A group of component factories moves cartons of parts from its stores to the assembly lines by hand truck. It is tendering a framework contract for small driverless transport carts (AGVs), each taking one carton along aisles where people also walk. No tape or wire may be laid in the floor.

Cartons measure 530 × 640 mm at the foot and are set on and lifted off by hoist; their contents may lie off-centre. Floors are concrete, mopped wet, with ramps and door thresholds. The plants already have 48 V charging docks, which a cart backs into. Their three sprung contacts reach 20 mm out and stand one above another at 14 mm pitch: plus, pilot, minus, with the pilot 75 mm above the floor. The plants' own fitters change wheels, castors and battery with hand tools, and bought wear parts must come from more than one supplier.

The maker builds small steel machinery. It cannot machine a welded frame of this size as a whole, and has €80,000 at most for moulds and forms.

| Need | Target or limit |
|---|---|
| Number a year | 300 |
| Payload | 300 kg, its centre within 100 mm of the deck's middle |
| Length × width | 900 × 700 mm at most |
| Deck height | 320 mm at most |
| Turning on the spot | within a 1.1 m circle |
| Mass, empty | 150 kg at most |
| Speed | 1.4 m/s empty, 1 m/s laden |
| Floor | 5% slopes, 5 mm steps from rest |
| Running time | 8 h, moving half the time, laden one way |
| Continuous power | 1,600 W at most |
| Safety | ISO 3691-4 |
| Cost to build | €9,000 at most |

**Design reasoning**

## What the floor and the load ask for

I allow 130 kg for the cart, so 430 kg rolls when laden, or 4.2 kN.

- **Slope:** 430 × 9.81 × 0.05 = 211 N. Speeding up at 0.5 m/s² adds 215 N and rolling at 2% adds 84 N, 510 N in all.
- **Step:** a 75 mm castor needs 0.58 of its load as a push to climb 5 mm. The front pair then asks for about 0.7 kN with the load centred and 1 kN with it forward, both estimates.
- **Ridge:** the cart can stand on its drive wheels alone. With the load 100 mm to one side, one wheel carries 638 + 2,943 × (0.5 + 100/480) = 2.7 kN.
- **Ramp foot:** with castors 290 mm before and behind the middle, the floor there lies 290 × 0.05 / 2 = 7 mm below their line.

## Keeping the drive wheels on the floor

| Layout | Result |
|---|---|
| Drive wheels 200 mm behind the middle, castors ahead | Sweeps a 1.28 m circle; the limit is 1.1 m |
| Drive wheels at mid-length, six wheels on a rigid frame | Drive wheels hang 7 mm clear at the ramp foot |
| Mid-length drive wheels, pressed down by springs of their own | 0.7 kN of push at friction 0.6 needs 1.2 kN on them, nearly the whole empty cart's 1.28 kN |
| Mid-length drive wheels on rockers, sprung front castors on a pivoting beam | Chosen |

Each rocker pivots 160 mm behind its axle and carries a castor 130 mm further back. A urethane spring of 500 N/mm stands over the axle. The front castors have 145 N/mm each, so a load sinks the nose and the frame bears harder on the drive springs. So the force that presses the drive wheels down grows with the load.

At the ramp foot the front beam's pivot stands 14.5 mm higher over 450 mm, which turns the frame 1.8 to 1.9° against the rockers, by the way the castors trail. Their heel buffers first touch at 1.95° (3.5 mm at 103 mm), so at nominal sizes the drive wheels still follow the floor. But only 0.1 mm is spare at the rubber: the heel gap must grow before release. Steel flats end the swing at 4°, before the rubber is crushed.

## Fitting drives and battery under a low deck

The battery stands in the middle, 156 × 308 × 201 mm, and sets the deck's height. A motor in line with the axle would be 146 mm long. From the rocker's inner face, 170 mm out, it would reach to 24 mm from the middle, through the battery. So each motor lies lengthwise on a right-angle gearbox 70 mm wide.

| Drive, each wheel | Needed | Available |
|---|---|---|
| Slope and acceleration | 510 × 0.075 / 2 = 19 N m | 32 N m rated |
| Front castors on a step, load forward | about 38 N m | 90 N m peak; gearbox 100 N m |
| Speed | 1.4 m/s | 3,000 / 15 = 200 rpm, 1.57 m/s |
| Holding on the slope | 8 N m | brake 3.2 × 15 = 48 N m |

The dished wheel puts its middle only 11.5 mm outside the outer of two 6205 bearings, 35 mm apart. That bearing takes 2.7 × 46.5 / 35 = 3.6 kN. A side force of 0.6 × 2.7 = 1.6 kN at the tread adds 1.6 × 75 / 35 = 3.4 kN, which makes 7.0 kN against a static rating of 7.8. Should the tread grip above 0.7, a larger bearing is needed; its grip is to be measured.

## Carrying the carton

A 10 mm aluminium plate stands on four posts. Steel of equal stiffness would weigh about 16 kg against 8. The posts stand on two 40 × 20 mm cross beams, 113 mm outside the frame. With the load toward one corner a post carries 1.35 kN: 1,350 × 113 / 2,667 = 57 MPa, and 74 at most at the screw holes just inside.

## A frame that is never machined whole

The chassis is welded from laser-cut plate, and its small holes are drilled in a jig afterwards. The pivots' bearing seats slide over dowels along slots, so the bearings set their place and the plate's thickness does not matter. Both bores of a rocker are finished in one set-up, which keeps axle and pivot parallel.

## Covers within the tooling money

Six large covers in injection moulds would cost several times €80,000. Thermoforming needs only one-sided forms, and asks for draft, round edges and routed openings. The lower body is split where its corners begin, so nose and tail draw off their forms.

| Pieces | Material | Process |
|---|---|---|
| Base plate, side frames, bulkheads, gussets | S235 | laser, bending, welding |
| Rockers, castor beam | S355, 20 mm | laser, boring |
| Bearing seats, castor pads | S235 | laser, machining |
| Axles; pivot pins | 42CrMo4; C45 | turning, grinding |
| Housings, spacers, posts | free-cutting steel | turning; posts of hexagon bar cut and tapped |
| Wheels | 6061 hub, TPU tread | turning, overmoulding |
| Trays, shelf, brackets, bridge, wheel covers, strap, spring plates | S235 | laser, bending where needed |
| Cross beams | S235 bar | sawing, drilling |
| Load plate | 6061 | routing, anodising |
| Shells, deck cover, band liner | ABS | thermoforming |
| Deck liner, panels, side trims | ABS sheet | cutting |
| Bumpers | EPDM on S235 cores | compression moulding; laser, rolling |
| End lenses, side lights | acrylic | routing; laser |
| Charging plate, contacts | acetal, copper | routing; laser, nickel plating |
| Strips, deck pads, mats; strap pads | EPDM; foam | cutting |
| Battery guides | PA6 | sawing |
| Control board | FR4 | etching, reflow |

## Seeing people, ahead and behind

A safety laser scanner looks out about 200 mm above the floor through a slot that leaves some 240° free; it also serves for steering by map. A second one at the tail, among the dearest bought parts, would strain the cost aim. Two radars behind the tail's plastic guard the slow reverse instead. Corner bumpers with tape switches back them up. Stop buttons stand at the rear and on both sides; without the right one, someone on that side would have to reach round the cart.

Motors, gearboxes, castors, bearings, rubber springs, battery, drives, controllers and sensors are bought. The castors have a 100 × 85 mm top plate.

## Wiring, assembly and repair

Trays over the wheels carry drives and computer; a shelf over the rear castors carries fuses, breaker and safety controller. Cables run in two ducts and through four grommets. Motor leads are clipped to the trays and hang in slack loops to the rockers. Nose and tail unplug at one connector each.

The chassis is welded and coated first. Rockers and front beam follow, then trays, shelf and electrics, side shells, nose and tail. The two liners go on as one piece, then cross beams, battery, deck cover and load plate.

Battery, breaker and 48 V fuses lie under the load plate's four screws. Castors come out below. Four screws from underneath free the nose; two more let a side shell slide forward and bare its wheel, which six M8 screws hold.

## Check against the brief

| Target | Verdict |
|---|---|
| 300 a year | Served by forms, jigs and laser-cut blanks; capacity to be tested |
| 300 kg, 100 mm off-centre | Cross beams 74 MPa at most; whole cart to be tested |
| Carton 530 × 640 mm | Met: overhangs the 490 × 620 mm plate by 20 mm at each side and 10 at each end, inside the bumpers' line |
| Mopped floors | Shelf and wheel covers shield the electrics from spray; to be tested |
| 900 × 700 mm | Met: 800 × 612 over the bumpers |
| Deck 320 mm | Met: 286 |
| 1.1 m circle | Met: 0.93 |
| 150 kg | 130 estimated; to be weighed |
| Speed | Met: 1.57 m/s at rated motor speed |
| 5% slope | Met on torque: 19 of 32 N m; grip on a wet ramp to be tested |
| 5 mm step | To be tested: estimated friction demand up to 0.48; tyres should give 0.6 dry. If they give too little on a mopped floor, the tread must change |
| 8 h | Missed by the sum, and to be tested: 1,440 Wh / 8 = 180 W, against up to 140 W for electronics with their converter's loss and about 45 W for driving, 185 W in all. Before release the pack must grow from 30 to 40 Ah, which gives 1,920 / 8 = 240 W; its fit in the bay, weight and price are open |
| 1,600 W | Met: 510 W at the wheels is about 0.8 kW from the battery, electronics included |
| Dock | Met: contacts at 61, 75 and 89 mm, 8.5 mm inside the bumpers' line, within the dock's 20 mm reach; new bumpers must keep it so |
| Hand tools | Met: hexagon socket screws, with the cart on blocks for wheels and castors |
| Second suppliers | Castor plates and bearings are standard sizes; second sources for the sprung castors and the battery are to be confirmed |
| No machining of the whole frame | Met: it is only drilled, in a jig; bearing seats are loose parts |
| €80,000 tooling | Not costed; thermoforming serves it. Forms and moulds are to be quoted |
| ISO 3691-4 | Missed as drawn: the bumpers leave the flanks open and have no stopping travel. With new ones, the whole cart is to be assessed |
| €9,000 | Not costed; one scanner, a fixed deck and bought castors serve it. Parts and labour are to be priced |

Besides the 30 Ah pack, the heel gap and the pivot bearings, one weak spot must go before release. The bumpers are 7 mm thick, cover only the corners and have no stopping travel. They must cover the flanks behind the scanner's view too, give far enough for a stop from turning and docking, both slowed to suit, and still let the dock's contacts reach. Faster travel is for scanner and radars to stop before a touch: from 1.4 m/s, with the drives braking at 2 m/s², it takes 1.4² / (2 × 2) = 0.49 m, which no bumper here can give. The model has none of these changes yet: it still shows the thin corner bumpers, the 30 Ah pack, the 3.5 mm heel gap and the 6204 pivot bearings.

Other points stay open. If a drive wheel slides sideways under its full 2.7 kN, each pivot bearing takes 1.6 × 160 / 38 = 6.7 kN from that lever alone, over a 6204's static rating of about 6.6 kN, and the wheel's 60 mm overhang adds to it. These bearings must become larger or stand further apart. With the load toward a front corner, the far rear castor may carry nothing; stability in braking and turning is to be worked out. A load of 150 kg on the deck's rear edge should lean it about 2.3°, on to the heel buffers; the buyer is to be asked whether hoists may set cartons down there. Clearance under the base plate is 25 mm, and an estimated 19 at the nose with the load forward.

design.py (build123d, millimetres) builds the pieces and their assembly, and ends with product, the parts list, where each made piece names the folder of its shop programs. Its other words: bodies: what moves as one, the first standing still; joins: how the copies of a body hold; joints: a tree, each at 0 in the pose drawn; stops: copies that meet at the end of a range; couples: gears, screws, belts and cables; rolls: how it runs on the floor; springs: their two ends; cables: drawn only; order: each copy with the way it comes from, and how far; show: about six seconds of the product at work; along: threaded on before the wire is fixed; bends: pressed aside as the other moves; carries: the load of its use; yearly: how many are made in a year; spec: the ratings, loads, sizes and flows of such a product; drives: what moves each axis; tools: tool points with their payload. Part 1 of 4:

FILE: design.py
"""Autonomous transport cart: two drive wheels on rockers, four castors, a fixed deck. The front is -y, the cart's left +x."""
import functools
import itertools
import math
import re

from build123d import *


# ---- Skin. Every plan corner is an arc about one of four centres; an "R" is measured from there.
CORNER_X, CORNER_Y = 204, 298
BUMPER_R, SKIRT_R, WALL_R, RIM_R = 102, 95, 87.5, 76
SKIN = 4  # wall of the formed covers
SHELL_Z0, CREASE_Z, SHELL_Z1 = 28, 140, 187
SEAM = 0.3  # half the gap between end and side shells, where the corners begin
SKIRT_EDGE, SKIRT_CORNER, CREASE_BLEND = 5, 12, 16  # radii along the skirt's ledge, where that turns up or down, and along the crease
LOW_SKIRT_Z, FRONT_SKIRT_Z, REAR_SKIRT_Z = 40, 82, 130
FRONT_RECESS, REAR_RECESS = (168, 186), (139, 168)  # half widths at the foot and at the top of the slope
SIDE_RECESS_FRONT, SIDE_RECESS_REAR = (-224, -258), (62, 104)  # y at the foot and at the top of the slope
SONAR_X, SONAR_Z, SONAR_D, SONAR_FACE, SONAR_BARREL, SONAR_HOLE = (-200, -116, 0, 116, 200), 109, 26, 16, 18, 21
CAMERA_Z, CAMERA_HOLE, CAMERA_L = 163, 16, 14
LIGHT_W, LIGHT_H, LIGHT_TAPER, LIGHT_CORNER, LIGHT_PLAY = 282, 15, 5, 2.5, 0.3
FRONT_LIGHT_Z, REAR_LIGHT_Z, LENS_FLANGE, LENS_FLANGE_T = 67, 127, 4, 2
BUMPER_Z0, BUMPER_Z1, BUMPER_END_X, BUMPER_SLANT, BUMPER_END_Y, BUMPER_EDGE, BUMPER_CROWN = 34, 72, 189, 9, 260, 2, 2.5
BUMPER_Z = (BUMPER_Z0 + BUMPER_Z1) / 2
BUMPER_SKIN, BUMPER_HOLLOW, BUMPER_RIB, RIB_GAP = 2, 24, 4, 0.2  # a hollow under the crown, with a rib over the switch
BUMPER_SCREW_ANGLE, CORE_H, CORE_T, CORE_RUNS, SWITCH_H, SWITCH_T = 23, 32, 2, (35, 4), 14, 1.5  # core and switch run on past the corner, along side and end
CHARGE_W, CHARGE_H, CHARGE_T, CHARGE_Z, CHARGE_SCREW_X = 108, 50, 6, 75, 46
CONTACT_W, CONTACT_H, CONTACT_T, CONTACT_CORNER, CONTACT_PITCH, CONTACT_STUD_X = 76, 11, 3, 3, 14, 24
BAND_R, BAND_Z1, LINER, LINER_DRAFT, LINER_EDGE, LINER_RIM_R = 69, 217, 3, 3, 6, 71.5
SCANNER_Y, SCAN_HALF_ANGLE, SCANNER_NICHE, SCANNER_HEAD = -310, 125, 44, 64  # the laser slot opens 125 degrees to each side
BAND_Z = 200  # the middle of the rear panel
BUTTON_X, BUTTON_HOLE = (-96, -130, -164), 19.2  # start, stop and power
SOCKET_X, SOCKET_HOLE, SOCKET_CAP = (89, 122, 155), 16.2, (20, 21, 2)
PANEL, PANEL_T = (104, 24, 2), 1.5
REAR_MUSHROOM = (22, 26)  # the red button's head: diameter and rise. It stands 16 past the deck's edge and inside the bumpers
RELEASE_Y, RELEASE_GUARD = 283, (22, 7)  # the brake release, in the band's left side, and its collar's diameter and height
SIDE_STOP_Y, SIDE_STOP_Z, MUSHROOM = -215, 234, (30, 22)  # the deck's stop buttons, one on each side: their heads' diameter and rise
SIDE_LIGHT_Y, SIDE_LIGHT_L, SIDE_LIGHT_H, SIDE_LIGHT_T, SIDE_LIGHT_SLANT, SIDE_LED_H, SIDE_LED_Z, LEAD_HOLE = 80, 372, 11, 4, 8, 5, 196, 6
TRIM_W, TRIM_DROP, TRIM_T, TRIM_GAP = 7, 10, 3, 0.5  # a slanted bar closes each side light in front, and runs on down to the rim
CORE_R, CEILING_Z = SKIRT_R + 0.2, BAND_Z1 + 0.1  # a formed wall comes out a little full; the deck liner lies on the band liner
DECK_R, DECK_Z1, DECK_DRAFT = 80, 268, 1
DECK_KNEE_Z, DECK_KNEE, DECK_FLAT_R, DECK_CROWN = 255, 14, 50, 30  # the shoulder: two arcs and a slope
STRIP_Z0, STRIP_Z1, STRIP_T, STRIP_SLANT = 222, 244, 1.5, 5
FRONT_STRIP_X, REAR_STRIP_X, STRIP_SIDE_Y, STRIP_TAIL_H = 155, 127, 292, 7
FRONT_TAIL_Y, REAR_TAIL_Y = 244, 224
GRILLE_Z, GRILLE_H, GRILLE_LEAN, GRILLE_SLOT, GRILLE_PITCH, GRILLE_GROUPS = 232, 12, 6, 5, 11, {-100: 7, 0: 8, 100: 7}  # the groups' middles and counts
FIELD_H, FIELD_DEPTH, FIELD_X, FIELD_LEAN, FIELD_WEB = 21, 1.2, (46, 149), 8, 5  # a sunk field round each group; the middle and the outer ones end so far out at their feet
LOAD_PLATE, LOAD_PLATE_Z, LOAD_PLATE_T = (490, 620, 30), 273, 10
LOAD_PLATE_EDGE = 1
SEAL_STRIP, SEAL_INSET, SEAL_SPREAD = (8, 1), 8, 2  # a V lip seal under the load plate's edge: width and wall; bent down, its tip spreads past its foot
CARTON, TAPE_W, TAPE_END, TAPE_T = (530, 640, 400), 36, 80, 0.3

# ---- Clearance holes by thread
CLEAR = {3: 3.4, 4: 4.5, 5: 5.5, 6: 6.6, 8: 9}
PITCH = {3: 0.5, 4: 0.7, 5: 0.8, 6: 1, 8: 1.25, 16: 1, 19: 1}
SINK = {6: 13.44, 8: 17.9}  # ISO 10642 heads
SHELL_HOLE, BUMPER_HOLE, SWITCH_HOLE, COVER_HOLE, LINER_HOLE = 5, 12, 6.5, 9, 10  # room for the plastic to grow
CLINCH_D, CLINCH_L = 7.1, 8  # M5 clinch standoffs in the bumper cores
LINER_SLEEVE, COVER_SLEEVE, SLEEVE_FLANGE_T = (6.4, 8, 16), (5.3, 7, 14), 1  # bore, outside, flange
LINER_WASHER_T, LINER_SQUEEZE = 3, 0.6  # a rubber washer under each flange takes up the scatter of the two liners
LINER_FLANGE_Z = CEILING_Z + LINER + LINER_WASHER_T - LINER_SQUEEZE


def four(x, y):
    return [(x, y), (-x, y), (x, -y), (-x, -y)]


def both(x, y):
    return [(x, y), (-x, y)]


# ---- Running gear
WHEEL_D, WHEEL_W, WHEEL_X, TREAD_T, TREAD_EDGE, TREAD_CROWN = 150, 50, 240, 8, 4, 0.5
AXLE_Z = WHEEL_D / 2
HUB_D, HUB_BORE, HUB_WEB, HUB_PILOT, HUB_SCREWS = WHEEL_D - 2 * TREAD_T, 118, 8, 30, 50
HUB_SEAT_X = WHEEL_X + WHEEL_W / 2 - HUB_WEB
# The front castors are sprung, and a drive spring stands over each axle. As a load sinks the nose, the frame bears on those springs, so with 300 kg anywhere
# in the duty's circle the drive wheels carry 2.2 kN of 4.2, and a 5 mm step asks for friction of 0.5 at most. The deck then leans 0.6 degrees at most.
# In a dip a drive wheel drops away from its spring, and follows the floor through the foot of a 5 % ramp before its rocker's heel meets a buffer.
# Those two buffers catch the frame at 2.3 degrees under 150 kg on the deck's rear edge. The beam stands between two more.
ARM_T, ARM_GAP, ROCKER_X, PIVOT_Y, ROCKER_SWING, BEAM_SWING = 20, 2, 180, 160, 4, 3
ROCKER_NOSE, ROCKER_BORE, ROCKER_BACK, ARM_BOSS, ARM_TOP, ARM_END, ROCKER_EYE = 48, 62, 34, 28, 20, 30, (105, 3, 24)
ROCKER_ARCH = (203, 223, -6)  # the underside clears the gusset: from, to, height
CASTOR_Y, FRONT_CASTOR_X, CASTOR_H, CASTOR_D, CASTOR_TRAIL, CASTOR_WELL = 290, 140, 105, 75, 25, 142
CASTOR_PLATE, CASTOR_SCREWS, CASTOR_PLATE_T, PAD_T = (100, 85, 10), (80, 60), 6, 10
SPRUNG_CASTOR_H, CASTOR_TRAVEL, CASTOR_POSTS = 110, 9, both(39, 10)
CASTOR_SPRING, CASTOR_PRELOAD = (10, 20, 32), 1  # ISO 10243, blue, 72.6 N/mm: rod, outside, free length; it is fitted so much shorter
WHEEL_BEARING, PIVOT_BEARING = (25, 52, 15, 33.6), (20, 47, 14, 28.6)  # 6205 and 6204: bore, outside, width, inner ring
PIN_D, PIN_PRESS, PIN_COLLAR = 25, 0.04, 28
SEAT_T, SEAT_W, SEAT_FOOT, SEAT_FOOT_T, SEAT_EYE, SEAT_FLOAT, SEAT_SCREW = 20, 58, 96, 12, 40, 0.2, 39
DOWEL_D, DOWEL_HOLE, SEAT_DOWEL_L, GEARBOX_DOWEL_L = 6, 5.98, 16, 26  # a drive fit; each is pressed in until it meets the anvil, flush with the far face
HOUSING_X, HOUSING_L, HOUSING_D, HOUSING_FLANGE, HOUSING_FLANGE_T, HOUSING_EYE, HOUSING_SHOULDER, HOUSING_SCREWS = 180, 68, 64, 92, 10, 44, 6, 76
INNER_BEARING_X, SPACER_L, SPACER_D = HOUSING_X + HOUSING_SHOULDER, 20, 31
OUTER_BEARING_X = INNER_BEARING_X + WHEEL_BEARING[2] + SPACER_L
AXLE_SHOULDER_X, CLIP_PLAY = OUTER_BEARING_X + WHEEL_BEARING[2], 0.2
BORE_CLIP, SHAFT_CLIP = (55, 2.15, 2), (23.9, 1.3, 1.2)  # DIN 472 and DIN 471: groove diameter, groove width, ring
SEAL, SEAL_X = (35, 55, 7), 240.5
AXLE_X, AXLE_D, AXLE_STEP_X, AXLE_FLANGE, AXLE_FLANGE_T, AXLE_PILOT_L = 122, 20, 178, 66, 8, 7
KEY, KEYWAY, KEY_X, KEY_DEPTH = (32, 6), (32, 5.97), 150, 3.5  # DIN 6885 A, in a P9 keyway
SLIP, HUB_SLIP = 0.03, 0.05  # play of a pilot, taken off the shaft
GEARBOX_W, GEARBOX_RATIO, MOTOR_RISE, MOTOR_FACE_Y = 70, 15, 25, -66
GEARBOX_X = ROCKER_X - ARM_T / 2 - GEARBOX_W / 2
MOTOR_FLANGE, MOTOR_PILOT, MOTOR_SCREWS, MOTOR_SHAFT, MOTOR_L, BRAKE_L, ENCODER_L = 80, 70, 90, 19, 96, 28, 22
LEAD_D = {"Power": 10, "Brake": 4, "Encoder": 5}
SOCKET_Y = {name: MOTOR_FACE_Y - back + 11 for name, back in zip(LEAD_D, itertools.accumulate((MOTOR_L, BRAKE_L, ENCODER_L)))}
CLIP_Y = {**SOCKET_Y, "Power": -124}  # the thick lead hangs aslant, which keeps its loop wide at the rocker's full rise
CLIP_WAY = {"Power": -1, "Brake": 1, "Encoder": 1}  # the side of each clip's screw, along y
BUFFER_D, BUFFER_H, ROCKER_BUFFER_Y, BEAM_BUFFER_X = 20, 15, 66, 57
HEEL_STOP, HORN_STOP, BEAM_STOP = (92, 112), (24, 38), (26, 36)  # steel stops behind the rubber, from and to along the arm
DRIVE_SPRING_H, SPRING_PLATE_D, SPRING_PLATE_T = 32, 64, 8
PRELOAD, HEEL_GAP = 0.3, 3.5  # on a level floor the drive springs and the beam's buffers are pressed so far; they are drawn at their free height

# ---- Frame
BASE_Z, BASE_T, BASE_R = 25, 8, 88
FLOOR = BASE_Z + BASE_T
GEARBOX_WELL, WHEEL_WELL = (98, -60, 48), (213, 73)  # inner edge, front, rear; inner edge, half length. Open to the side, where a wheel comes off
SPIGOT_NOTCH_L, SPIGOT_NOTCH_DEPTH = 28, 3  # in each well's inner edge, where the gearbox's spare spigot sinks; the side frame's outer seam skips it
BAY_X, BAY_Y, FRAME_Y, FRAME_Z, FRAME_T, BULKHEAD_T, BULKHEAD_BEND = 86, 162, 220, 224, 6, 8, 10
TAB_W, TAB_H, TAB_PLAY, FRAME_TAB_Y = 40, 7, 0.2, 120
FRAME_WINDOW, FRAME_WINDOW_AT, BULKHEAD_WINDOW, BULKHEAD_WINDOW_Z = (100, 80, 20), (75, 112), (100, 90, 20), 120
GROMMET_AT, GROMMET_HOLE = (195, 193), 36
GUSSET_Y, GUSSET_W, GUSSET_L, GUSSET_H, GUSSET_TOP, GUSSET_TOE = 215, 74, 158, 110, 12, 24
CROSS_Y, CROSS_BAR, CROSS_SCREW_X = 198, (450, 40, 20), 62
CROSS_Z = FRAME_Z + CROSS_BAR[2]
DECK_POST_X, DECK_POST_D, COVER_SCREW_X = 205, 30, 140
DECK_POSTS, COVER_SCREWS = four(DECK_POST_X, CROSS_Y), four(COVER_SCREW_X, CROSS_Y)
HATCHES = {(0, 0): (200, 440, 20), (136, 267): (186, 54, 20)}  # over the battery, and over breaker and fuses
DECK_PAD, DECK_PAD_T, DECK_PAD_AT = (150, 200, 20), 3, (100, 185)
POST_AF, POST_TAP, POST_DRILL, POST_STUD, BUFFER_STUD = 13, 14, 18, 20, 8
TRAY_POSTS, BAND_POSTS = four(254, 98), both(55, 346)
SHELF_POSTS, SHELF_Z, SHELF_X, SHELF_Y, SHELF_EAR = BAND_POSTS + both(100, 234), 151, 244, (222, 334), 24
WHEEL_COVER_X, WHEEL_COVER_W, WHEEL_COVER_Y, WHEEL_COVER_Z, WHEEL_COVER_FOOT, WHEEL_COVER_T = 247, 62, 83, 167, 110, 2
SHEET, BEND_R = 3, 3
TRAY_Z, TRAY_T, TRAY_Y, TRAY_L, TRAY_X1, TRAY_BACK, TRAY_SCREW_Z, TRAY_SCREW_Y = 170, 4, 29, 282, 264, 36, 197, (-85, 0, 85)
TRAY_X0, TRAY_TOP, SHELF_TOP = BAY_X + FRAME_T, TRAY_Z + TRAY_T, SHELF_Z + SHEET
TONGUE_X, TONGUE_W, TONGUE_Y = 204, 24, 208  # a tongue of each tray carries the clips of a motor's leads
TAIL_X, TAIL_Y = 106, 218  # and a tail keeps the cables off the rocker
CLIP_W, CLIP_T, CLIP_GAP, CLIP_SCREW, CLIP_END = 10, 1.2, 0.2, 8, 13  # screw and end lie so far from the lead's skin
SCANNER_W, SCANNER_Z, SCANNER_SCREWS = 80, 132, 30
BRIDGE_Y, BRIDGE_FOOT, BRIDGE_SCREW_X, BRIDGE_SCREW_OUT = (-353, -244), 25, 26, 15
BRIDGE_SCREWS = both(BRIDGE_SCREW_X, BRIDGE_Y[0] - BRIDGE_SCREW_OUT) + both(BRIDGE_SCREW_X, BRIDGE_Y[1] + BRIDGE_SCREW_OUT)
BRACKET_T, CORNER_BRACKET, SIDE_BRACKET, SIDE_BRACKET_Y = 5, (38, 36, 32, 24), (40, 88, 38, 28), 176  # width, height, foot, screw from the back
LINER_OPENING = (243, -122, 330, 104, -226, 20)  # half width, its front, rear, half width and y of the nose, corner
LINER_BAY = (514, 174, 8)  # between the posts it is wider, over the screws of drives, computer and board

# ---- Electrics
MAT, MAT_T, MAT_Y = (150, 40, 6), 6, 110
GUIDE, GUIDE_RAMP, GUIDE_Z, GUIDE_AT = (20, 6, 166), 60, 40, (62, 136)  # width, thickness, length; the ramp's angle leads the pack in from 8 mm aside
STRAP_W, STRAP_L, STRAP_T, STRAP_PAD, STRAP_PAD_T, STRAP_PAD_Y, STRAP_SQUEEZE, BATTERY_PLAY = 40, 426, 4, (40, 50, 6), 6, 128, 2, 2
BATTERY = (2 * (BAY_X - GUIDE[1] - BATTERY_PLAY), 2 * (BAY_Y - GUIDE[1] - BATTERY_PLAY), CROSS_Z - FLOOR - MAT_T - STRAP_PAD_T + STRAP_SQUEEZE)
RAIL_Y, RAIL_L, RAIL_SCREW_X, RAIL_GAP, UNIT_L = 270, 472, (-210, 0, 210), 2, 84  # EN 60715 top-hat rail 35 x 7.5
RAIL_UNITS = {"Fuse block": (108, 50, 64), "Charge relay": (36, 50, 70), "Breaker": (36, 50, 74), "Converter": (40, 70, 96), "Logic fuse block": (44, 50, 60),
              "Brake battery": (72, 70, 96), "Brake relay": (20, 56, 70), "Safety controller": (92, 70, 100)}  # from the left: width, shoulder, height
RAIL_X = {name: RAIL_L / 2 - 4 - end + size[0] / 2 for (name, size), end in zip(RAIL_UNITS.items(), itertools.accumulate(w + RAIL_GAP for w, _, _ in RAIL_UNITS.values()))}
DRIVE_AT, DRIVE_EAR, CONTACTOR_AT, CONTACTOR_EAR = [(190, -44), (190, 44)], 60, (190, 126), 34
COMPUTER_AT, COMPUTER_EAR, ROUTER_AT, ROUTER_EAR, CHOPPER_AT, CHOPPER_EAR = (-190, -61), 60, (-182, 136), 48, (0, 290), 60
DRIVE, CONTACTOR, COMPUTER, ROUTER, CHOPPER, SOCKET_H = (104, 72, 30), (54, 54, 42), (104, 100, 38), (80, 50, 26), (104, 60, 34), 8
DUCT, DUCT_AT, DUCT_WALL, DUCT_SLOT, DUCT_PITCH = (22, 240, 30), (111, 30), 1.5, 6, 20
CONNECTOR, CONNECTOR_X, CONNECTOR_Z = (68, 24, 20), (-110, 0), 166  # inside the nose and the tail
BEND = 3.5  # cables bend to so many diameters
BOARD_AT, BOARD, BOARD_CORNER, BOARD_HOLES, BOARD_LIFT = (-188, 42), (124, 96, 1.6), 3, four(57, 43), 10
BOARD_STUD = 5  # the standoffs' studs pass the tray and end above the wheel cover
OUTLETS = ["charge relay", "front light", "rear light", "left light", "right light"]
BOARD_PLUGS = {"supply": (-53, 20), "stop chain": (-41, 40), "pilot": (-22, 40), **{name: (-2 + 11 * k, 40) for k, name in enumerate(OUTLETS)},
               **{name: (-14 + 17 * k, -40) for k, name in enumerate(("computer", "drives", "battery", "sonars"))}}  # the middles of the keyed sockets
EARTH_AT = (0, 240)
DIODE, DIODE_AT, DIODE_EAR = (44, 16, 14), (200, 323), 28
RADAR, RADAR_X, RADAR_Z = (50, 36, 14), 110, 88  # two, inside the tail; they look through its wall
SPEAKER_Y = -348


# ---- Skin
def outline_body(profile, inset=0.0):
    """A solid whose side, rows of (R, z, radius at that point) from the foot up, runs round the plan; inset moves its side inward."""
    points = [Vector(r, z) for r, z, _ in profile]
    ways = [(b - a).normalized() for a, b in zip(points, points[1:])]
    inward = [Vector(-w.Y, w.X) for w in ways]
    moved = [p + (a + b) * (inset / (1 + a.dot(b))) for p, a, b in zip(points, inward[:1] + inward, inward + inward[-1:])]
    with BuildSketch(mode=Mode.PRIVATE) as side:
        axis = [Vector(0, p.Y) for p in (moved[-1], moved[0]) if p.X > 0]
        Polygon(*moved, *axis, align=None)
        for k, (_, _, radius) in enumerate(profile):
            if radius:
                fillet(side.vertices().sort_by_distance(moved[k])[0], radius - math.copysign(inset, ways[k - 1].cross(ways[k]).Z))
    with BuildPart() as body:
        flank = Plane((CORNER_X, CORNER_Y, 0), x_dir=(1, 0, 0), z_dir=(0, -1, 0)) * side.sketch.face()
        end = Plane((CORNER_X, CORNER_Y, 0), x_dir=(0, 1, 0), z_dir=(1, 0, 0)) * side.sketch.face()
        revolve(flank, Axis((CORNER_X, CORNER_Y, 0), (0, 0, 1)), 90)
        extrude(flank, CORNER_Y, dir=(0, -1, 0))
        extrude(end, CORNER_X, dir=(-1, 0, 0))
        with Locations((0, 0, moved[0].Y)):
            Box(CORNER_X, CORNER_Y, moved[-1].Y - moved[0].Y, align=Align.MIN)
        mirror(about=Plane.YZ)
        mirror(about=Plane.XZ)
    return body.part


def skirt(top, inset, ends=()):
    """The raised skirt up to the height top, with a ledge of 45 degrees; ends are the sloping planes that cut it off."""
    run = 2 * (SKIRT_R - WALL_R)
    with BuildPart() as band:
        add(outline_body([(SKIRT_R, 0, 0), (SKIRT_R, top, 0), (SKIRT_R - run, top + run, 0)], inset))
        for plane in ends:
            split(bisect_by=plane.offset(-inset), keep=Keep.BOTTOM)
    return band.part


def slope(foot, top, face, away):
    """The plane of a skirt's sloping end, from foot to top on the face with that normal; it looks toward away."""
    along = (Vector(top) - Vector(foot)).normalized()
    across = along.cross(Vector(face))
    return Plane(foot, z_dir=across * math.copysign(1, across.dot(Vector(away))) + Vector(face))


def ledge_edges(half, r, ends):
    """The edges of the left skirt's ledge, from the lowest up, that have so many ends on its upright face at r: 1 across the ledge, 2 along it."""
    def on_face(v):
        return math.isclose(math.hypot(max(v.X - CORNER_X, 0), max(abs(v.Y) - CORNER_Y, 0)), r, abs_tol=1e-3)
    return half.edges().filter_by(lambda e: e.center().X > 1 and min(v.Z for v in e.vertices()) > 1 and sum(map(on_face, e.vertices())) == ends).sort_by(Axis.Z)


@functools.cache
def lower_body(inset=0.0):
    """The left half of the lower body: upright wall, leaning rim and skirt. It runs on past the shells' edges."""
    x, y = CORNER_X + SKIRT_R, CORNER_Y + SKIRT_R
    lean = (WALL_R - RIM_R) / (SHELL_Z1 - CREASE_Z)
    with BuildPart() as body:
        add(skirt(LOW_SKIRT_Z, inset))
        for way, top, recess, side in ((-1, FRONT_SKIRT_Z, FRONT_RECESS, SIDE_RECESS_FRONT), (1, REAR_SKIRT_Z, REAR_RECESS, SIDE_RECESS_REAR)):
            add(skirt(top, inset, [slope((recess[0], way * y, LOW_SKIRT_Z), (recess[1], way * y, top), (0, way, 0), (-1, 0, 0)),
                                   slope((x, side[0], LOW_SKIRT_Z), (x, side[1], top), (1, 0, 0), (0, -way, 0))]))
        split(bisect_by=Plane.YZ, keep=Keep.TOP)
        fillet(ledge_edges(body, SKIRT_R - inset, 1)[:4], SKIRT_CORNER + inset)
        fillet(ledge_edges(body, SKIRT_R - inset, 1).filter_by_position(Axis.Z, FRONT_SKIRT_Z, SHELL_Z1), SKIRT_CORNER - inset)
        fillet(ledge_edges(body, SKIRT_R - inset, 2), SKIRT_EDGE - inset)
        add(outline_body([(WALL_R, 0, 0), (WALL_R, CREASE_Z, CREASE_BLEND), (RIM_R - 25 * lean, SHELL_Z1 + 25, 0)], inset))
        split(bisect_by=Plane.YZ, keep=Keep.TOP)
    return body.part


def shell_between(y0, y1):
    """The left half of the formed wall between two cuts across the cart."""
    with BuildPart() as shell:
        add(lower_body())
        add(lower_body(SKIN), mode=Mode.SUBTRACT)
        with Locations((0, y0, SHELL_Z0)):
            Box(CORNER_X + BUMPER_R, y1 - y0, SHELL_Z1 - SHELL_Z0, align=Align.MIN, mode=Mode.INTERSECT)
    return shell.part


def end_face(way, r, z=0):
    """A plane on the front (-1) or the rear (1), looking out, with x across and y up."""
    return Plane((0, way * (CORNER_Y + r), z), x_dir=(-way, 0, 0), z_dir=(0, way, 0))


def light_outline(grow=0.0):
    with BuildSketch(mode=Mode.PRIVATE) as light:
        w, h = LIGHT_W / 2, LIGHT_H / 2
        Polygon((LIGHT_TAPER - w, -h), (w - LIGHT_TAPER, -h), (w, h), (-w, h), align=None)
        fillet(light.vertices(), LIGHT_CORNER)
        if grow:
            offset(amount=grow)
    return light.sketch


def corner(side, way):
    """The centre of a plan corner, with y pointing out through its middle."""
    return Pos(side * CORNER_X, way * CORNER_Y) * Rot(0, 0, math.degrees(math.atan2(-side, way)))


def bumper_screws(way, r):
    """The places of the four bumper screws of one end, at the radius r, looking out."""
    return [corner(side, way) * Rot(0, 0, turn) * Pos(0, r, BUMPER_Z) * Rot(-90, 0, 0) for side in (1, -1) for turn in (-BUMPER_SCREW_ANGLE, BUMPER_SCREW_ANGLE)]


def bumper_leads(way, r):
    return [corner(side, way) * Pos(0, r, BUMPER_Z) * Rot(-90, 0, 0) for side in (1, -1)]


def bumper_holes(way):
    return [(bumper_screws(way, SKIRT_R), BUMPER_HOLE), (bumper_leads(way, SKIRT_R), SWITCH_HOLE)]


RIM_LEAN = math.atan2(WALL_R - RIM_R, SHELL_Z1 - CREASE_Z)


def on_rim(way, x, z):
    """A place on the leaning rim of the front (-1) or the rear (1), looking out."""
    y = CORNER_Y + WALL_R - (z - CREASE_Z) * math.tan(RIM_LEAN)
    return Plane((x, way * y, z), x_dir=(-way, 0, 0), z_dir=(0, way * math.cos(RIM_LEAN), math.sin(RIM_LEAN)))


CAMERA_SEAT = on_rim(-1, 0, CAMERA_Z)
CONTACT_STUDS = [(s * CONTACT_STUD_X, k * CONTACT_PITCH) for k in (-1, 0, 1) for s in (-1, 1)]
CHARGE_SCREWS = [(-CHARGE_SCREW_X, 0), (CHARGE_SCREW_X, 0)]


def make_front_shell():
    with BuildPart() as shell:
        add(shell_between(-CORNER_Y - BUMPER_R, -CORNER_Y - SEAM))
        mirror(about=Plane.YZ)
        with BuildSketch(end_face(-1, WALL_R)):
            with Locations((0, FRONT_LIGHT_Z)):
                add(light_outline(LIGHT_PLAY))
            with Locations(*[(x, SONAR_Z) for x in SONAR_X]):
                Circle(SONAR_HOLE / 2)
        extrude(amount=-2 * SKIN, mode=Mode.SUBTRACT)
        with Locations(CAMERA_SEAT):
            Cylinder(CAMERA_HOLE / 2, 4 * SKIN, mode=Mode.SUBTRACT)
        for places, d in bumper_holes(-1):
            with Locations(*places):
                Cylinder(d / 2, 3 * SKIN, mode=Mode.SUBTRACT)
    return shell.part


def make_rear_shell():
    with BuildPart() as shell:
        add(shell_between(CORNER_Y + SEAM, CORNER_Y + BUMPER_R))
        mirror(about=Plane.YZ)
        with BuildSketch(end_face(1, WALL_R)):
            with Locations((0, REAR_LIGHT_Z)):
                add(light_outline(LIGHT_PLAY))
            with Locations(*[(x, CHARGE_Z + z) for x, z in CONTACT_STUDS + CHARGE_SCREWS]):
                Circle(SHELL_HOLE / 2)
        extrude(amount=-2 * SKIN, mode=Mode.SUBTRACT)
        for places, d in bumper_holes(1):
            with Locations(*places):
                Cylinder(d / 2, 3 * SKIN, mode=Mode.SUBTRACT)
    return shell.part


@functools.cache
def make_left_shell():
    with BuildPart() as shell:
        add(shell_between(SEAM - CORNER_Y, CORNER_Y - SEAM))
    return shell.part


def make_right_shell():
    return mirrored(make_left_shell(), Plane.YZ)


def deck_body(inset=0.0, below=0.0):
    draft = math.tan(math.radians(DECK_DRAFT))
    return outline_body([(DECK_R + below * draft, BAND_Z1 - below, 0), (DECK_R - (DECK_KNEE_Z - BAND_Z1) * draft, DECK_KNEE_Z, DECK_KNEE),
                         (DECK_FLAT_R, DECK_Z1, DECK_CROWN), (0, DECK_Z1, 0)], inset)


GRILLE_FACE = end_face(-1, DECK_R, GRILLE_Z)
GRILLE_SLOTS = {middle: [((x + GRILLE_LEAN / 2, -GRILLE_H / 2), (x - GRILLE_LEAN / 2, GRILLE_H / 2)) for x in (middle + (k - (count - 1) / 2) * GRILLE_PITCH for k in range(count))]
                for middle, count in GRILLE_GROUPS.items()}
SIDE_STOP_X = CORNER_X + DECK_R - (SIDE_STOP_Z - BAND_Z1) * math.tan(math.radians(DECK_DRAFT))
SIDE_STOPS_AT = [Plane((side * SIDE_STOP_X, SIDE_STOP_Y, SIDE_STOP_Z), x_dir=(0, side, 0), z_dir=(side, 0, 0)).location * Rot(-DECK_DRAFT, 0, 0) for side in (1, -1)]


def grille_fields():
    """The middle field widens upward; the outer ones follow it and the strips' slanted ends."""
    (inner, outer), h = FIELD_X, FIELD_H / 2
    with BuildSketch(mode=Mode.PRIVATE) as fields:
        Polygon((0, -h), (inner, -h), (inner + FIELD_LEAN, h), (0, h), align=None)
        Polygon((inner + FIELD_WEB, -h), (outer, -h), (outer - STRIP_SLANT, h), (inner + FIELD_WEB + FIELD_LEAN, h), align=None)
        mirror(about=Plane.YZ)
    return fields.sketch


def make_deck_cover():
    with BuildPart() as cover:
        add(deck_body())
        add(deck_body(SKIN, below=10), mode=Mode.SUBTRACT)
        with BuildSketch(Plane.XY.offset(DECK_Z1)):
            for middle, size in HATCHES.items():
                with Locations(middle):
                    RectangleRounded(*size)
            with Locations(*DECK_POSTS):
                Circle(DECK_POST_D / 2 + 2)
            with Locations(*COVER_SCREWS):
                Circle(COVER_HOLE / 2)
        extrude(amount=-2 * SKIN, mode=Mode.SUBTRACT)
        with BuildSketch(GRILLE_FACE) as fields:
            add(grille_fields())
            fillet(fields.vertices(), GRILLE_SLOT / 2)
        extrude(amount=-FIELD_DEPTH, mode=Mode.SUBTRACT)
        with BuildSketch(GRILLE_FACE):
            for a, b in itertools.chain(*GRILLE_SLOTS.values()):
                SlotCenterPoint((Vector(a) + Vector(b)) / 2, b, GRILLE_SLOT)
        extrude(amount=-2 * SKIN, mode=Mode.SUBTRACT)
        with Locations(*SIDE_STOPS_AT):
            Cylinder(BUTTON_HOLE / 2, 3 * SKIN, mode=Mode.SUBTRACT)
    return cover.part


def band_plan(inset=0.0):
    """The black band's foot: closed at the rear and the sides, and cut back to a V round the scanner."""
    rise = math.tan(math.radians(SCAN_HALF_ANGLE - 90))
    x = CORNER_X + BAND_R
    with BuildSketch(mode=Mode.PRIVATE) as plan:
        Polygon((0, SCANNER_Y), (x, SCANNER_Y + x * rise), (x, CORNER_Y + BAND_R), (-x, CORNER_Y + BAND_R), (-x, SCANNER_Y + x * rise), align=None)
        fillet(plan.vertices().group_by(Axis.Y)[-1], BAND_R)
        with Locations((0, SCANNER_Y)):
            Circle(SCANNER_NICHE, mode=Mode.SUBTRACT)
        fillet(plan.vertices().filter_by_position(Axis.Y, SCANNER_Y, 0), 2 * LINER_EDGE)
        if inset:
            offset(amount=-inset)
    return plan.sketch


def band_body(inset=0.0):
    draft = math.radians(LINER_DRAFT)
    with BuildPart() as band:
        extrude(Pos(0, 0, SHELL_Z1 - inset) * band_plan(inset * (1 - math.sin(draft)) / math.cos(draft)), BAND_Z1 - SHELL_Z1, dir=(0, 0, 1), taper=LINER_DRAFT)
        fillet(band.edges().group_by(Axis.Z)[-1], LINER_EDGE - inset)
    return band.part


def plan(r):
    with BuildSketch(mode=Mode.PRIVATE) as outline:
        RectangleRounded(2 * (CORNER_X + r), 2 * (CORNER_Y + r), r)
    return outline.sketch


def liner_opening():
    x, front, rear, nose_x, nose_y, radius = LINER_OPENING
    with BuildSketch(mode=Mode.PRIVATE) as opening:
        Polygon((nose_x, nose_y), (x, front), (x, rear), (-x, rear), (-x, front), (-nose_x, nose_y), align=None)
        fillet(opening.vertices(), radius)
        RectangleRounded(*LINER_BAY)
    return opening.sketch


def scanner_slot():
    """Open to the front, where the scanner slides out."""
    with BuildSketch(mode=Mode.PRIVATE) as slot:
        with Locations((0, SCANNER_Y - SCANNER_W / 2)):
            SlotCenterToCenter(SCANNER_W, SCANNER_HEAD + 4, rotation=90)
    return slot.sketch


def on_band(x, y, z):
    """A place on the band's leaning wall, looking out: at x on the rear if y is None, else at y on the side x = 1 or -1."""
    draft = math.radians(LINER_DRAFT)
    r = BAND_R - (z - SHELL_Z1) * math.tan(draft)
    if y is None:
        return Plane((x, CORNER_Y + r, z), x_dir=(-1, 0, 0), z_dir=(0, math.cos(draft), math.sin(draft))).location
    return Plane((x * (CORNER_X + r), y, z), x_dir=(0, x, 0), z_dir=(x * math.cos(draft), 0, math.sin(draft))).location


BUTTONS_AT, SOCKETS_AT = ([on_band(x, None, BAND_Z) for x in row] for row in (BUTTON_X, SOCKET_X))
RELEASE_AT = on_band(1, RELEASE_Y, BAND_Z)
SIDE_LEDS_AT = [on_band(side, SIDE_LIGHT_Y, SIDE_LED_Z) for side in (1, -1)]
SIDE_LEADS_AT = [on_band(side, SIDE_LIGHT_Y + SIDE_LIGHT_L / 2 - 40, SIDE_LED_Z) for side in (1, -1)]
BAND_HOLES = {BUTTON_HOLE: [*BUTTONS_AT, RELEASE_AT], SOCKET_HOLE: SOCKETS_AT, LEAD_HOLE: SIDE_LEADS_AT}


def make_band_liner():
    with BuildPart() as liner:
        add(band_body())
        extrude(Pos(0, 0, SHELL_Z1) * plan(LINER_RIM_R), -LINER)
        add(band_body(LINER), mode=Mode.SUBTRACT)
        with BuildSketch(Plane.XY.offset(BAND_Z1)):
            add(liner_opening())
            with Locations(*TRAY_POSTS, *BAND_POSTS):
                Circle(LINER_HOLE / 2)
        extrude(amount=-2 * LINER, mode=Mode.SUBTRACT)
        extrude(Pos(0, 0, SHELL_Z1) * scanner_slot(), 1.5 * LINER, both=True, mode=Mode.SUBTRACT)
        for d, places in BAND_HOLES.items():
            with Locations(*places):
                Cylinder(d / 2, 3 * LINER, mode=Mode.SUBTRACT)
    return liner.part


def rear_panel(row, hole):
    """Lies on the band, under the bezels of a row of three."""
    with BuildPart() as panel:
        with BuildSketch():
            RectangleRounded(*PANEL)
            with Locations(*[(row[1] - x, 0) for x in row]):
                Circle(hole / 2, mode=Mode.SUBTRACT)
        extrude(amount=PANEL_T)
    return panel.part


def make_button_panel():
    return rear_panel(BUTTON_X, BUTTON_HOLE)


def make_socket_panel():
    return rear_panel(SOCKET_X, SOCKET_HOLE)


def make_deck_liner():
    """The laser slot's ceiling, which closes the deck from below."""
    with BuildPart() as liner:
        with BuildSketch():
            add(plan(DECK_R - SKIN - 1))
            add(liner_opening(), mode=Mode.SUBTRACT)
            with Locations(*TRAY_POSTS, *BAND_POSTS):
                Circle(LINER_HOLE / 2, mode=Mode.SUBTRACT)
        extrude(amount=LINER)
    return liner.part


STRIP_R = DECK_R - 0.5  # the rubber beds on the drafted wall


def corner_strip(end_x, tail_y):
    """A black strip round the deck's corner at +x, +y, about that corner's centre: slanted at the end face, with a thin tail along the side."""
    end, tail, side = end_x - CORNER_X, tail_y - CORNER_Y, STRIP_SIDE_Y - CORNER_Y
    with BuildPart() as strip:
        with BuildSketch(Plane.XY.offset(STRIP_Z0)):
            Circle(STRIP_R + STRIP_T)
            Circle(STRIP_R, mode=Mode.SUBTRACT)
            Rectangle(2 * STRIP_R, 2 * STRIP_R, align=Align.MIN, mode=Mode.INTERSECT)
        extrude(amount=STRIP_Z1 - STRIP_Z0)
        with BuildSketch(Plane.XZ.offset(-STRIP_R)):
            Polygon((end + STRIP_SLANT, STRIP_Z0), (0, STRIP_Z0), (0, STRIP_Z1), (end, STRIP_Z1), align=None)
        extrude(amount=-STRIP_T)
        with BuildSketch(Plane.YZ.offset(STRIP_R)):
            Polygon((side, STRIP_Z0), (0, STRIP_Z0), (0, STRIP_Z1), (tail, STRIP_Z1), (tail + STRIP_SLANT, STRIP_Z1 - STRIP_TAIL_H),
                    (side - 2 * STRIP_SLANT, STRIP_Z1 - STRIP_TAIL_H), align=None)
        extrude(amount=STRIP_T)
    return strip.part


def mirrored(piece, plane):
    with BuildPart() as other:
        add(mirror(piece, plane, mode=Mode.PRIVATE))
    return other.part


def make_rear_left_strip():
    return corner_strip(REAR_STRIP_X, REAR_TAIL_Y)


def make_rear_right_strip():
    return mirrored(make_rear_left_strip(), Plane.YZ)


def make_front_right_strip():
    return corner_strip(FRONT_STRIP_X, FRONT_TAIL_Y)


def make_front_left_strip():
    return mirrored(make_front_right_strip(), Plane.YZ)


def round_corner(section, runs):
    """A section, drawn as (R, height over the bumper's middle), runs round a corner whose middle is on +y, and straight on along the side (+x) and the end."""
    flank, end = (Rot(0, 0, turn) * Pos(0, 0, BUMPER_Z) * (Plane.XZ * section.face()) for turn in (45, 135))
    with BuildPart() as body:
        revolve(flank, Axis.Z, 90)
        extrude(flank, runs[0], dir=(1, -1, 0))
        extrude(end, runs[1], dir=(-1, -1, 0))
    return body.part


def corner_band(r, thickness, height):
    with BuildSketch(mode=Mode.PRIVATE) as section:
        with Locations((r, 0)):
            Rectangle(thickness, height, align=(Align.MIN, Align.CENTER))
    return round_corner(section.sketch, CORE_RUNS)


BUMPER_RUNS = CORNER_Y - BUMPER_END_Y, CORNER_X - BUMPER_END_X
BUMPER_ENDS = [Plane(Rot(0, 0, 45) * Plane(point, z_dir=inward).location) for point, inward in (
    ((-BUMPER_RUNS[1], 0, BUMPER_Z0), (BUMPER_Z1 - BUMPER_Z0, 0, -BUMPER_SLANT)), ((0, -BUMPER_RUNS[0], 0), (0, 1, 0)))]


def bumper_body():
    """The bumper's outside: crowned, so that whatever it meets bears on its hollow middle first."""
    h, edge = (BUMPER_Z1 - BUMPER_Z0) / 2, BUMPER_R - BUMPER_CROWN
    with BuildSketch(mode=Mode.PRIVATE) as section:
        with BuildLine():
            Polyline((edge, h), (SKIRT_R, h), (SKIRT_R, -h), (edge, -h))
            ThreePointArc((edge, -h), (BUMPER_R, 0), (edge, h))
        make_face()
        fillet(section.vertices().group_by(Axis.X)[-1], BUMPER_EDGE)
    with BuildPart() as body:
        add(round_corner(section.sketch, BUMPER_RUNS))
        split(bisect_by=BUMPER_ENDS[0])
    return body.part


def bumper_pocket():
    """The core's bed and the hollow over it, from one end wall to the other."""
    bed, skin, h = CORE_R + CORE_T, BUMPER_R - BUMPER_SKIN, CORE_H / 2 + 0.2
    half = [(SKIRT_R - 1, h), (bed, h), (bed, BUMPER_HOLLOW / 2), (skin - 1, BUMPER_HOLLOW / 2), (skin, BUMPER_RIB / 2 + 1), (bed + SWITCH_T + RIB_GAP, BUMPER_RIB / 2)]
    with BuildSketch(mode=Mode.PRIVATE) as section:
        Polygon(*[(r, -z) for r, z in half], *half[::-1], align=None)
    with BuildPart() as pocket:
        add(round_corner(section.sketch, BUMPER_RUNS))
        for end in BUMPER_ENDS:
            split(bisect_by=end.offset(BUMPER_SKIN))
    return pocket.part


def make_bumper_a():
    """Rear left and front right. The skin gives, and its rib presses the tape switch against the core."""
    with BuildPart() as bumper:
        add(bumper_body())
        add(bumper_pocket(), mode=Mode.SUBTRACT)
    return bumper.part


def make_bumper_b():
    return mirrored(make_bumper_a(), Plane.YZ)


CORE_HOLES = [(Rot(0, 0, turn) * Pos(0, CORE_R, BUMPER_Z) * Rot(-90, 0, 0), d) for turn, d in ((-BUMPER_SCREW_ANGLE, CLINCH_D), (0, SWITCH_HOLE), (BUMPER_SCREW_ANGLE, CLINCH_D))]


def make_bumper_core():
    """Turned over for bumper B."""
    with BuildPart() as core:
        add(corner_band(CORE_R, CORE_T, CORE_H))
        for place, d in CORE_HOLES:
            with Locations(place):
                Cylinder(d / 2, 4 * CORE_T, mode=Mode.SUBTRACT)
    return core.part


def make_light_lens():
    """Flush with the shell; its flange is bonded to the inside."""
    with BuildPart() as lens:
        extrude(light_outline(), SKIN, dir=(0, 0, 1))
        extrude(light_outline(LENS_FLANGE), LENS_FLANGE_T, dir=(0, 0, -1))
    return lens.part


def make_side_light():
    """Lit through its lower edge by the LED bar."""
    with BuildPart() as lens:
        with BuildSketch():
            half = SIDE_LIGHT_L / 2
            Polygon((-half, 0), (half, 0), (half - SIDE_LIGHT_SLANT, SIDE_LIGHT_H), (SIDE_LIGHT_SLANT - half, SIDE_LIGHT_H), align=None)
        extrude(amount=SIDE_LIGHT_T)
    return lens.part


def make_side_trim():
    """Lies in the left side light's frame, about its own middle plane; it is turned over for the right."""
    foot, lean = -SIDE_LIGHT_L / 2 - TRIM_GAP, SIDE_LIGHT_SLANT / SIDE_LIGHT_H
    with BuildPart() as trim:
        with BuildSketch():
            Polygon(*[(foot + lean * y - back, y) for back, y in ((0, -TRIM_DROP), (0, SIDE_LIGHT_H), (TRIM_W, SIDE_LIGHT_H), (TRIM_W, -TRIM_DROP))], align=None)
        extrude(amount=TRIM_T / 2, both=True)
    return trim.part


CONTACT_ROWS, CONTACT_PLAY = [(0, k * CONTACT_PITCH) for k in (-1, 0, 1)], 0.4


def make_charging_plate():
    with BuildPart() as plate:
        with BuildSketch():
            RectangleRounded(CHARGE_W, CHARGE_H, 2)
            with Locations(*CONTACT_STUDS, *CHARGE_SCREWS):
                Circle(CLEAR[4] / 2, mode=Mode.SUBTRACT)
        extrude(amount=CHARGE_T)
        with BuildSketch(Plane.XY.offset(CHARGE_T)):
            with Locations(*CONTACT_ROWS):
                RectangleRounded(CONTACT_W + CONTACT_PLAY, CONTACT_H + CONTACT_PLAY, CONTACT_CORNER + CONTACT_PLAY / 2)
        extrude(amount=-CONTACT_T, mode=Mode.SUBTRACT)
    return plate.part


def make_charging_contact():
    with BuildPart() as contact:
        with BuildSketch():
            RectangleRounded(CONTACT_W, CONTACT_H, CONTACT_CORNER)
            with Locations(*both(CONTACT_STUD_X, 0)):
                Circle(4 / 2, mode=Mode.SUBTRACT)  # for M4 clinch studs
        extrude(amount=CONTACT_T)
    return contact.part


def make_load_plate():
    with BuildPart() as plate:
        with BuildSketch():
            RectangleRounded(*LOAD_PLATE)
        extrude(amount=LOAD_PLATE_T)
        chamfer(plate.edges().group_by(Axis.Z)[-1], LOAD_PLATE_EDGE)
        with Locations(*[(x, y, LOAD_PLATE_T) for x, y in DECK_POSTS]):
            CounterSinkHole(CLEAR[8] / 2, SINK[8] / 2, counter_sink_angle=90)
    return plate.part


def make_deck_pad():
    with BuildPart() as pad:
        with BuildSketch():
            RectangleRounded(*DECK_PAD)
        extrude(amount=DECK_PAD_T)
    return pad.part


# ---- Frame
def bent_section(middle, thickness, radius):
    """The section of a sheet whose middle line runs through these corners, bent to that inside radius."""
    points = [Vector(p) for p in middle]
    ways = [(b - a).normalized() for a, b in zip(points, points[1:])]
    left = [Vector(-w.Y, w.X) for w in ways]
    shift = [(a + b) * (thickness / 2 / (1 + a.dot(b))) for a, b in zip(left[:1] + left, left + left[-1:])]
    with BuildSketch(mode=Mode.PRIVATE) as section:
        Polygon(*[p - s for p, s in zip(points, shift)], *[p + s for p, s in zip(points, shift)][::-1], align=None)
        for k in range(1, len(points) - 1):
            inward = shift[k] * math.copysign(1, ways[k - 1].cross(ways[k]).Z)
            fillet(section.vertices().sort_by_distance(points[k] - inward)[0], radius + thickness)
            fillet(section.vertices().sort_by_distance(points[k] + inward)[0], radius)
    return section.sketch


def turned(profile):
    """A solid of revolution about z from rows of (diameter, z)."""
    with BuildPart() as part:
        with BuildSketch(Plane.XZ):
            Polygon(*[(d / 2, z) for d, z in profile], align=None)
        revolve(axis=Axis.Z)
    return part.part


def bolt_circle(d, count, start=0):
    return [(d / 2 * math.cos(a), d / 2 * math.sin(a)) for a in (math.radians(start + 360 * k / count) for k in range(count))]


def ears(at, reach):
    return [(at[0] + reach, at[1]), (at[0] - reach, at[1])]


# Each pivot has z along its pin and y up; a seat stands on each side of the arm.
PIVOTS = [*(Plane((side * ROCKER_X, PIVOT_Y, AXLE_Z), x_dir=(0, 1, 0), z_dir=(1, 0, 0)).location for side in (1, -1)),
          Plane((0, -CASTOR_Y, AXLE_Z), x_dir=(1, 0, 0), z_dir=(0, -1, 0)).location]
SEATS = [pivot * Rot(0, turn, 0) * Pos(0, 0, ARM_T / 2 + ARM_GAP) for pivot in PIVOTS for turn in (0, 180)]
SEAT_DROP = AXLE_Z - FLOOR
SEAT_SCREWS, SEAT_DOWELS = ([tuple((seat * Pos(x, 0, SEAT_T / 2)).position)[:2] for seat in SEATS for x in row] for row in ((SEAT_SCREW, -SEAT_SCREW), (0,)))
REAR_CASTORS = [Pos(x, y, CASTOR_H) for x, y in both(ROCKER_X, CASTOR_Y)]

FRONT_CASTORS = [Pos(x, y, SPRUNG_CASTOR_H) for x, y in both(FRONT_CASTOR_X, -CASTOR_Y)]
CASTORS = REAR_CASTORS + FRONT_CASTORS
BUFFERS, DRIVE_SPRINGS = both(ROCKER_X, ROCKER_BUFFER_Y) + both(BEAM_BUFFER_X, -CASTOR_Y), both(ROCKER_X, 0)
# A bracket's back lies on y = 0 and looks along +y.
CORNER_BRACKET_R = math.sqrt((SKIRT_R - SKIN) ** 2 - (CORNER_BRACKET[0] / 2) ** 2)
CORNER_BRACKETS = [corner(side, way) * Rot(0, 0, turn) * Pos(0, CORNER_BRACKET_R, FLOOR) for way in (-1, 1) for side in (1, -1) for turn in (-BUMPER_SCREW_ANGLE, BUMPER_SCREW_ANGLE)]
SIDE_BRACKETS = [Pos(side * (CORNER_X + r - SKIN), way * SIDE_BRACKET_Y, FLOOR) * Rot(0, 0, -90 * side) for side in (1, -1) for way, r in ((-1, WALL_R), (1, SKIRT_R))]
SHELL_SCREWS = [tuple((place * Pos(0, -size[3])).position)[:2] for places, size in ((CORNER_BRACKETS, CORNER_BRACKET), (SIDE_BRACKETS, SIDE_BRACKET)) for place in places]
CHOPPER_SCREWS = ears(CHOPPER_AT, CHOPPER_EAR)
BASE_TAPS = {8: SEAT_SCREWS, 6: BUFFERS + BRIDGE_SCREWS + TRAY_POSTS + SHELF_POSTS + [EARTH_AT], 4: CHOPPER_SCREWS}
GUSSET_X = TRAY_X0 + GUSSET_W / 2


def make_base_plate():
    with BuildPart() as plate:
        with BuildSketch(mode=Mode.PRIVATE) as well:
            (x0, front, rear), (x1, y), x2 = GEARBOX_WELL, WHEEL_WELL, CORNER_X + BUMPER_R
            Polygon((x0, front), (x1, front), (x1, -y), (x2, -y), (x2, y), (x1, y), (x1, rear), (x0, rear), align=None)
            fillet(well.vertices(), 4)
            with Locations((x0, 0)):
                SlotOverall(SPIGOT_NOTCH_L, 2 * SPIGOT_NOTCH_DEPTH, rotation=90)
            mirror(about=Plane.YZ)
        with BuildSketch() as outline:
            add(plan(BASE_R))
            add(well.sketch, mode=Mode.SUBTRACT)
            fillet([v for v in outline.vertices() if abs(v.X) > x1 + 4 and abs(v.Y) < y + 1], 4)
            with Locations(*CASTORS):
                Circle(CASTOR_WELL / 2, mode=Mode.SUBTRACT)
            with Locations(*four(BAY_X + FRAME_T / 2, FRAME_TAB_Y)):
                Rectangle(FRAME_T + TAB_PLAY, TAB_W + TAB_PLAY, mode=Mode.SUBTRACT)
            with Locations(*both(GUSSET_X, GUSSET_Y)):
                Rectangle(TAB_W + TAB_PLAY, FRAME_T + TAB_PLAY, mode=Mode.SUBTRACT)
            for d, places in (*BASE_TAPS.items(), (DOWEL_HOLE, SEAT_DOWELS)):
                with Locations(*places):
                    Circle(d / 2, mode=Mode.SUBTRACT)
        extrude(amount=BASE_T)
        with Locations(*[Pos(x, y) * Rot(180, 0, 0) for x, y in SHELL_SCREWS]):
            CounterSinkHole(CLEAR[6] / 2, SINK[6] / 2, counter_sink_angle=90)
    return plate.part


def make_side_frame():
    """Lies flat: x along the cart, y the height above the floor."""
    with BuildPart() as frame:
        with BuildSketch():
            with Locations((0, FLOOR)):
                Rectangle(2 * FRAME_Y, FRAME_Z - FLOOR, align=(Align.CENTER, Align.MIN))
            with Locations(*both(FRAME_TAB_Y, FLOOR)):
                Rectangle(TAB_W, TAB_H, align=(Align.CENTER, Align.MAX))
            with Locations(*both(*FRAME_WINDOW_AT)):
                RectangleRounded(*FRAME_WINDOW, mode=Mode.SUBTRACT)
            with Locations(*both(*GROMMET_AT)):
                Circle(GROMMET_HOLE / 2, mode=Mode.SUBTRACT)
            with Locations(*[(y, TRAY_SCREW_Z) for y in TRAY_SCREW_Y]):
                Circle(6 / 2, mode=Mode.SUBTRACT)
        extrude(amount=FRAME_T)
    return frame.part


BULKHEAD_LINE = [(BAY_Y + BULKHEAD_T / 2, FLOOR), (BAY_Y + BULKHEAD_T / 2, FRAME_Z - BULKHEAD_T / 2), (FRAME_Y, FRAME_Z - BULKHEAD_T / 2)]


def make_bulkhead():
    """Closes the battery bay; its flange carries a cross beam."""
    with BuildPart() as bulkhead:
        extrude(Plane.YZ * bent_section(BULKHEAD_LINE, BULKHEAD_T, BULKHEAD_BEND), BAY_X, both=True)
        with BuildSketch(Plane.XZ.offset(-BAY_Y)):
            with Locations((0, BULKHEAD_WINDOW_Z)):
                RectangleRounded(*BULKHEAD_WINDOW)
        extrude(amount=-BULKHEAD_T, mode=Mode.SUBTRACT)
        with Locations(*[(x, y, FRAME_Z) for x, y in both(CROSS_SCREW_X, CROSS_Y)]):
            Hole(8 / 2, BULKHEAD_T)
    return bulkhead.part


def make_gusset():
    """Stiffens the base plate behind a rocker's seats; its toe runs on under the rocker."""
    with BuildPart() as gusset:
        with BuildSketch():
            Polygon((0, 0), (GUSSET_L, 0), (GUSSET_L, GUSSET_TOP), (GUSSET_L - 2 * GUSSET_TOP, GUSSET_TOE), (GUSSET_W, GUSSET_TOE), (GUSSET_TOP, GUSSET_H), (0, GUSSET_H), align=None)
            with Locations((GUSSET_W / 2, 0)):
                Rectangle(TAB_W, TAB_H, align=(Align.CENTER, Align.MAX))
        extrude(amount=FRAME_T / 2, both=True)
    return gusset.part


CROSS_TAPS = {8: both(DECK_POST_X, 0), 6: [(0, 0)], 5: both(COVER_SCREW_X, 0)}
CROSS_HOLES = {CLEAR[8]: both(CROSS_SCREW_X, 0)}


def make_cross_beam():
    with BuildPart() as beam:
        with BuildSketch():
            Rectangle(*CROSS_BAR[:2])
            for d, places in (*CROSS_TAPS.items(), *CROSS_HOLES.items()):
                with Locations(*places):
                    Circle(d / 2, mode=Mode.SUBTRACT)
        extrude(amount=CROSS_BAR[2])
    return beam.part


DECK_POST_L = LOAD_PLATE_Z - CROSS_Z


def make_deck_post():
    d, bore, c = DECK_POST_D, CLEAR[8], 0.5
    return turned([(bore, 0), (d - 2 * c, 0), (d, c), (d, DECK_POST_L - c), (d - 2 * c, DECK_POST_L), (bore, DECK_POST_L)])


TRAY_POST_L, SHELF_POST_L = TRAY_Z - FLOOR - WHEEL_COVER_T, SHELF_Z - FLOOR
LINER_POST_L, BAND_POST_L = BAND_Z1 - LINER - TRAY_TOP, BAND_Z1 - LINER - SHELF_TOP


def post(length):
    """A hexagon with an M6 hole in each end."""
    with BuildPart() as part:
        with BuildSketch():
            RegularPolygon(POST_AF / 2, 6, major_radius=False)
        extrude(amount=length)
        with Locations(Rot(180, 0, 0), Pos(0, 0, length)):
            Hole(6 / 2, POST_TAP)
            Hole(5 / 2, POST_DRILL)
    return part.part


def make_tray_post():
    return post(TRAY_POST_L)


def make_shelf_post():
    return post(SHELF_POST_L)


RAIL_SCREWS, DIODE_SCREWS = [(x, RAIL_Y) for x in RAIL_SCREW_X], ears(DIODE_AT, DIODE_EAR)
SHELF_TAPS = {5: RAIL_SCREWS, 4: DIODE_SCREWS}


def make_shelf():
    """Carries the rail, and covers the rear castors, so that their spray stays below the terminals."""
    front, rear = SHELF_Y
    with BuildPart() as shelf:
        with BuildSketch():
            with Locations((0, (front + rear) / 2)):
                RectangleRounded(2 * SHELF_X, rear - front, 6)
            with Locations(*[(x, rear) for x, _ in BAND_POSTS]):
                SlotCenterToCenter(2 * (BAND_POSTS[0][1] - rear), SHELF_EAR, rotation=90)
            for d, places in ((CLEAR[6], SHELF_POSTS), *SHELF_TAPS.items()):
                with Locations(*places):
                    Circle(d / 2, mode=Mode.SUBTRACT)
        extrude(amount=SHEET)
    return shelf.part


WHEEL_COVER_LINE = [(way * y, z) for way in (-1, 1) for y, z in ((WHEEL_COVER_FOOT, FLOOR + WHEEL_COVER_T / 2), (WHEEL_COVER_Y, FLOOR + WHEEL_COVER_T / 2), (WHEEL_COVER_Y, WHEEL_COVER_Z))[::-way]]
WHEEL_COVER_HOLES = [(TRAY_POSTS[0][0] - WHEEL_COVER_X, way * TRAY_POSTS[0][1]) for way in (1, -1)]


def make_wheel_cover():
    with BuildPart() as cover:
        extrude(Plane.YZ * bent_section(WHEEL_COVER_LINE, WHEEL_COVER_T, WHEEL_COVER_T), WHEEL_COVER_W / 2, both=True)
        with Locations(*[(x, y, FLOOR) for x, y in WHEEL_COVER_HOLES]):
            Cylinder(CLEAR[6] / 2, 4 * WHEEL_COVER_T, mode=Mode.SUBTRACT)
    return cover.part


TRAY_LINE = [(TRAY_X0 + TRAY_T / 2, TRAY_Z + TRAY_BACK), (TRAY_X0 + TRAY_T / 2, TRAY_Z + TRAY_T / 2), (TRAY_X1, TRAY_Z + TRAY_T / 2)]


DRIVE_TRAY_SCREWS = [*ears(DRIVE_AT[0], DRIVE_EAR), *ears(DRIVE_AT[1], DRIVE_EAR), *ears(CONTACTOR_AT, CONTACTOR_EAR)]
CONTROL_TRAY_SCREWS = ears(COMPUTER_AT, COMPUTER_EAR) + ears(ROUTER_AT, ROUTER_EAR)
BOARD_POSTS = [(BOARD_AT[0] + x, BOARD_AT[1] + y) for x, y in BOARD_HOLES]
CLIP_SCREWS = [point for name, d in LEAD_D.items() for point in both(TONGUE_X, CLIP_Y[name] + CLIP_WAY[name] * (d / 2 + CLIP_SCREW))]
DRIVE_TRAY_TAPS = {4: DRIVE_TRAY_SCREWS + CLIP_SCREWS[::2], 6: DRIVE_SPRINGS[:1]}
CONTROL_TRAY_TAPS = {d: [(-x, -y) for x, y in places]  # this tray is fitted turned about z
                     for d, places in ((4, CONTROL_TRAY_SCREWS + CLIP_SCREWS[1::2]), (3, BOARD_POSTS), (6, DRIVE_SPRINGS[1:]))}


def tray_lugs(way):
    """The tongue, which points that way along y, and the tail."""
    with BuildSketch(Plane.XY.offset(TRAY_Z), mode=Mode.PRIVATE) as outline:
        with Locations((TONGUE_X, way * (TONGUE_Y - TAIL_Y / 2) / 2)):
            RectangleRounded(TONGUE_W, TONGUE_Y + TAIL_Y / 2, 4)
        with Locations(((TAIL_X + SHELF_X) / 2, -way * TAIL_Y / 2)):
            RectangleRounded(SHELF_X - TAIL_X, TAIL_Y, 4)
    return outline.sketch


def tray_plane(way):
    return Plane.XZ.offset(way * TRAY_Y)
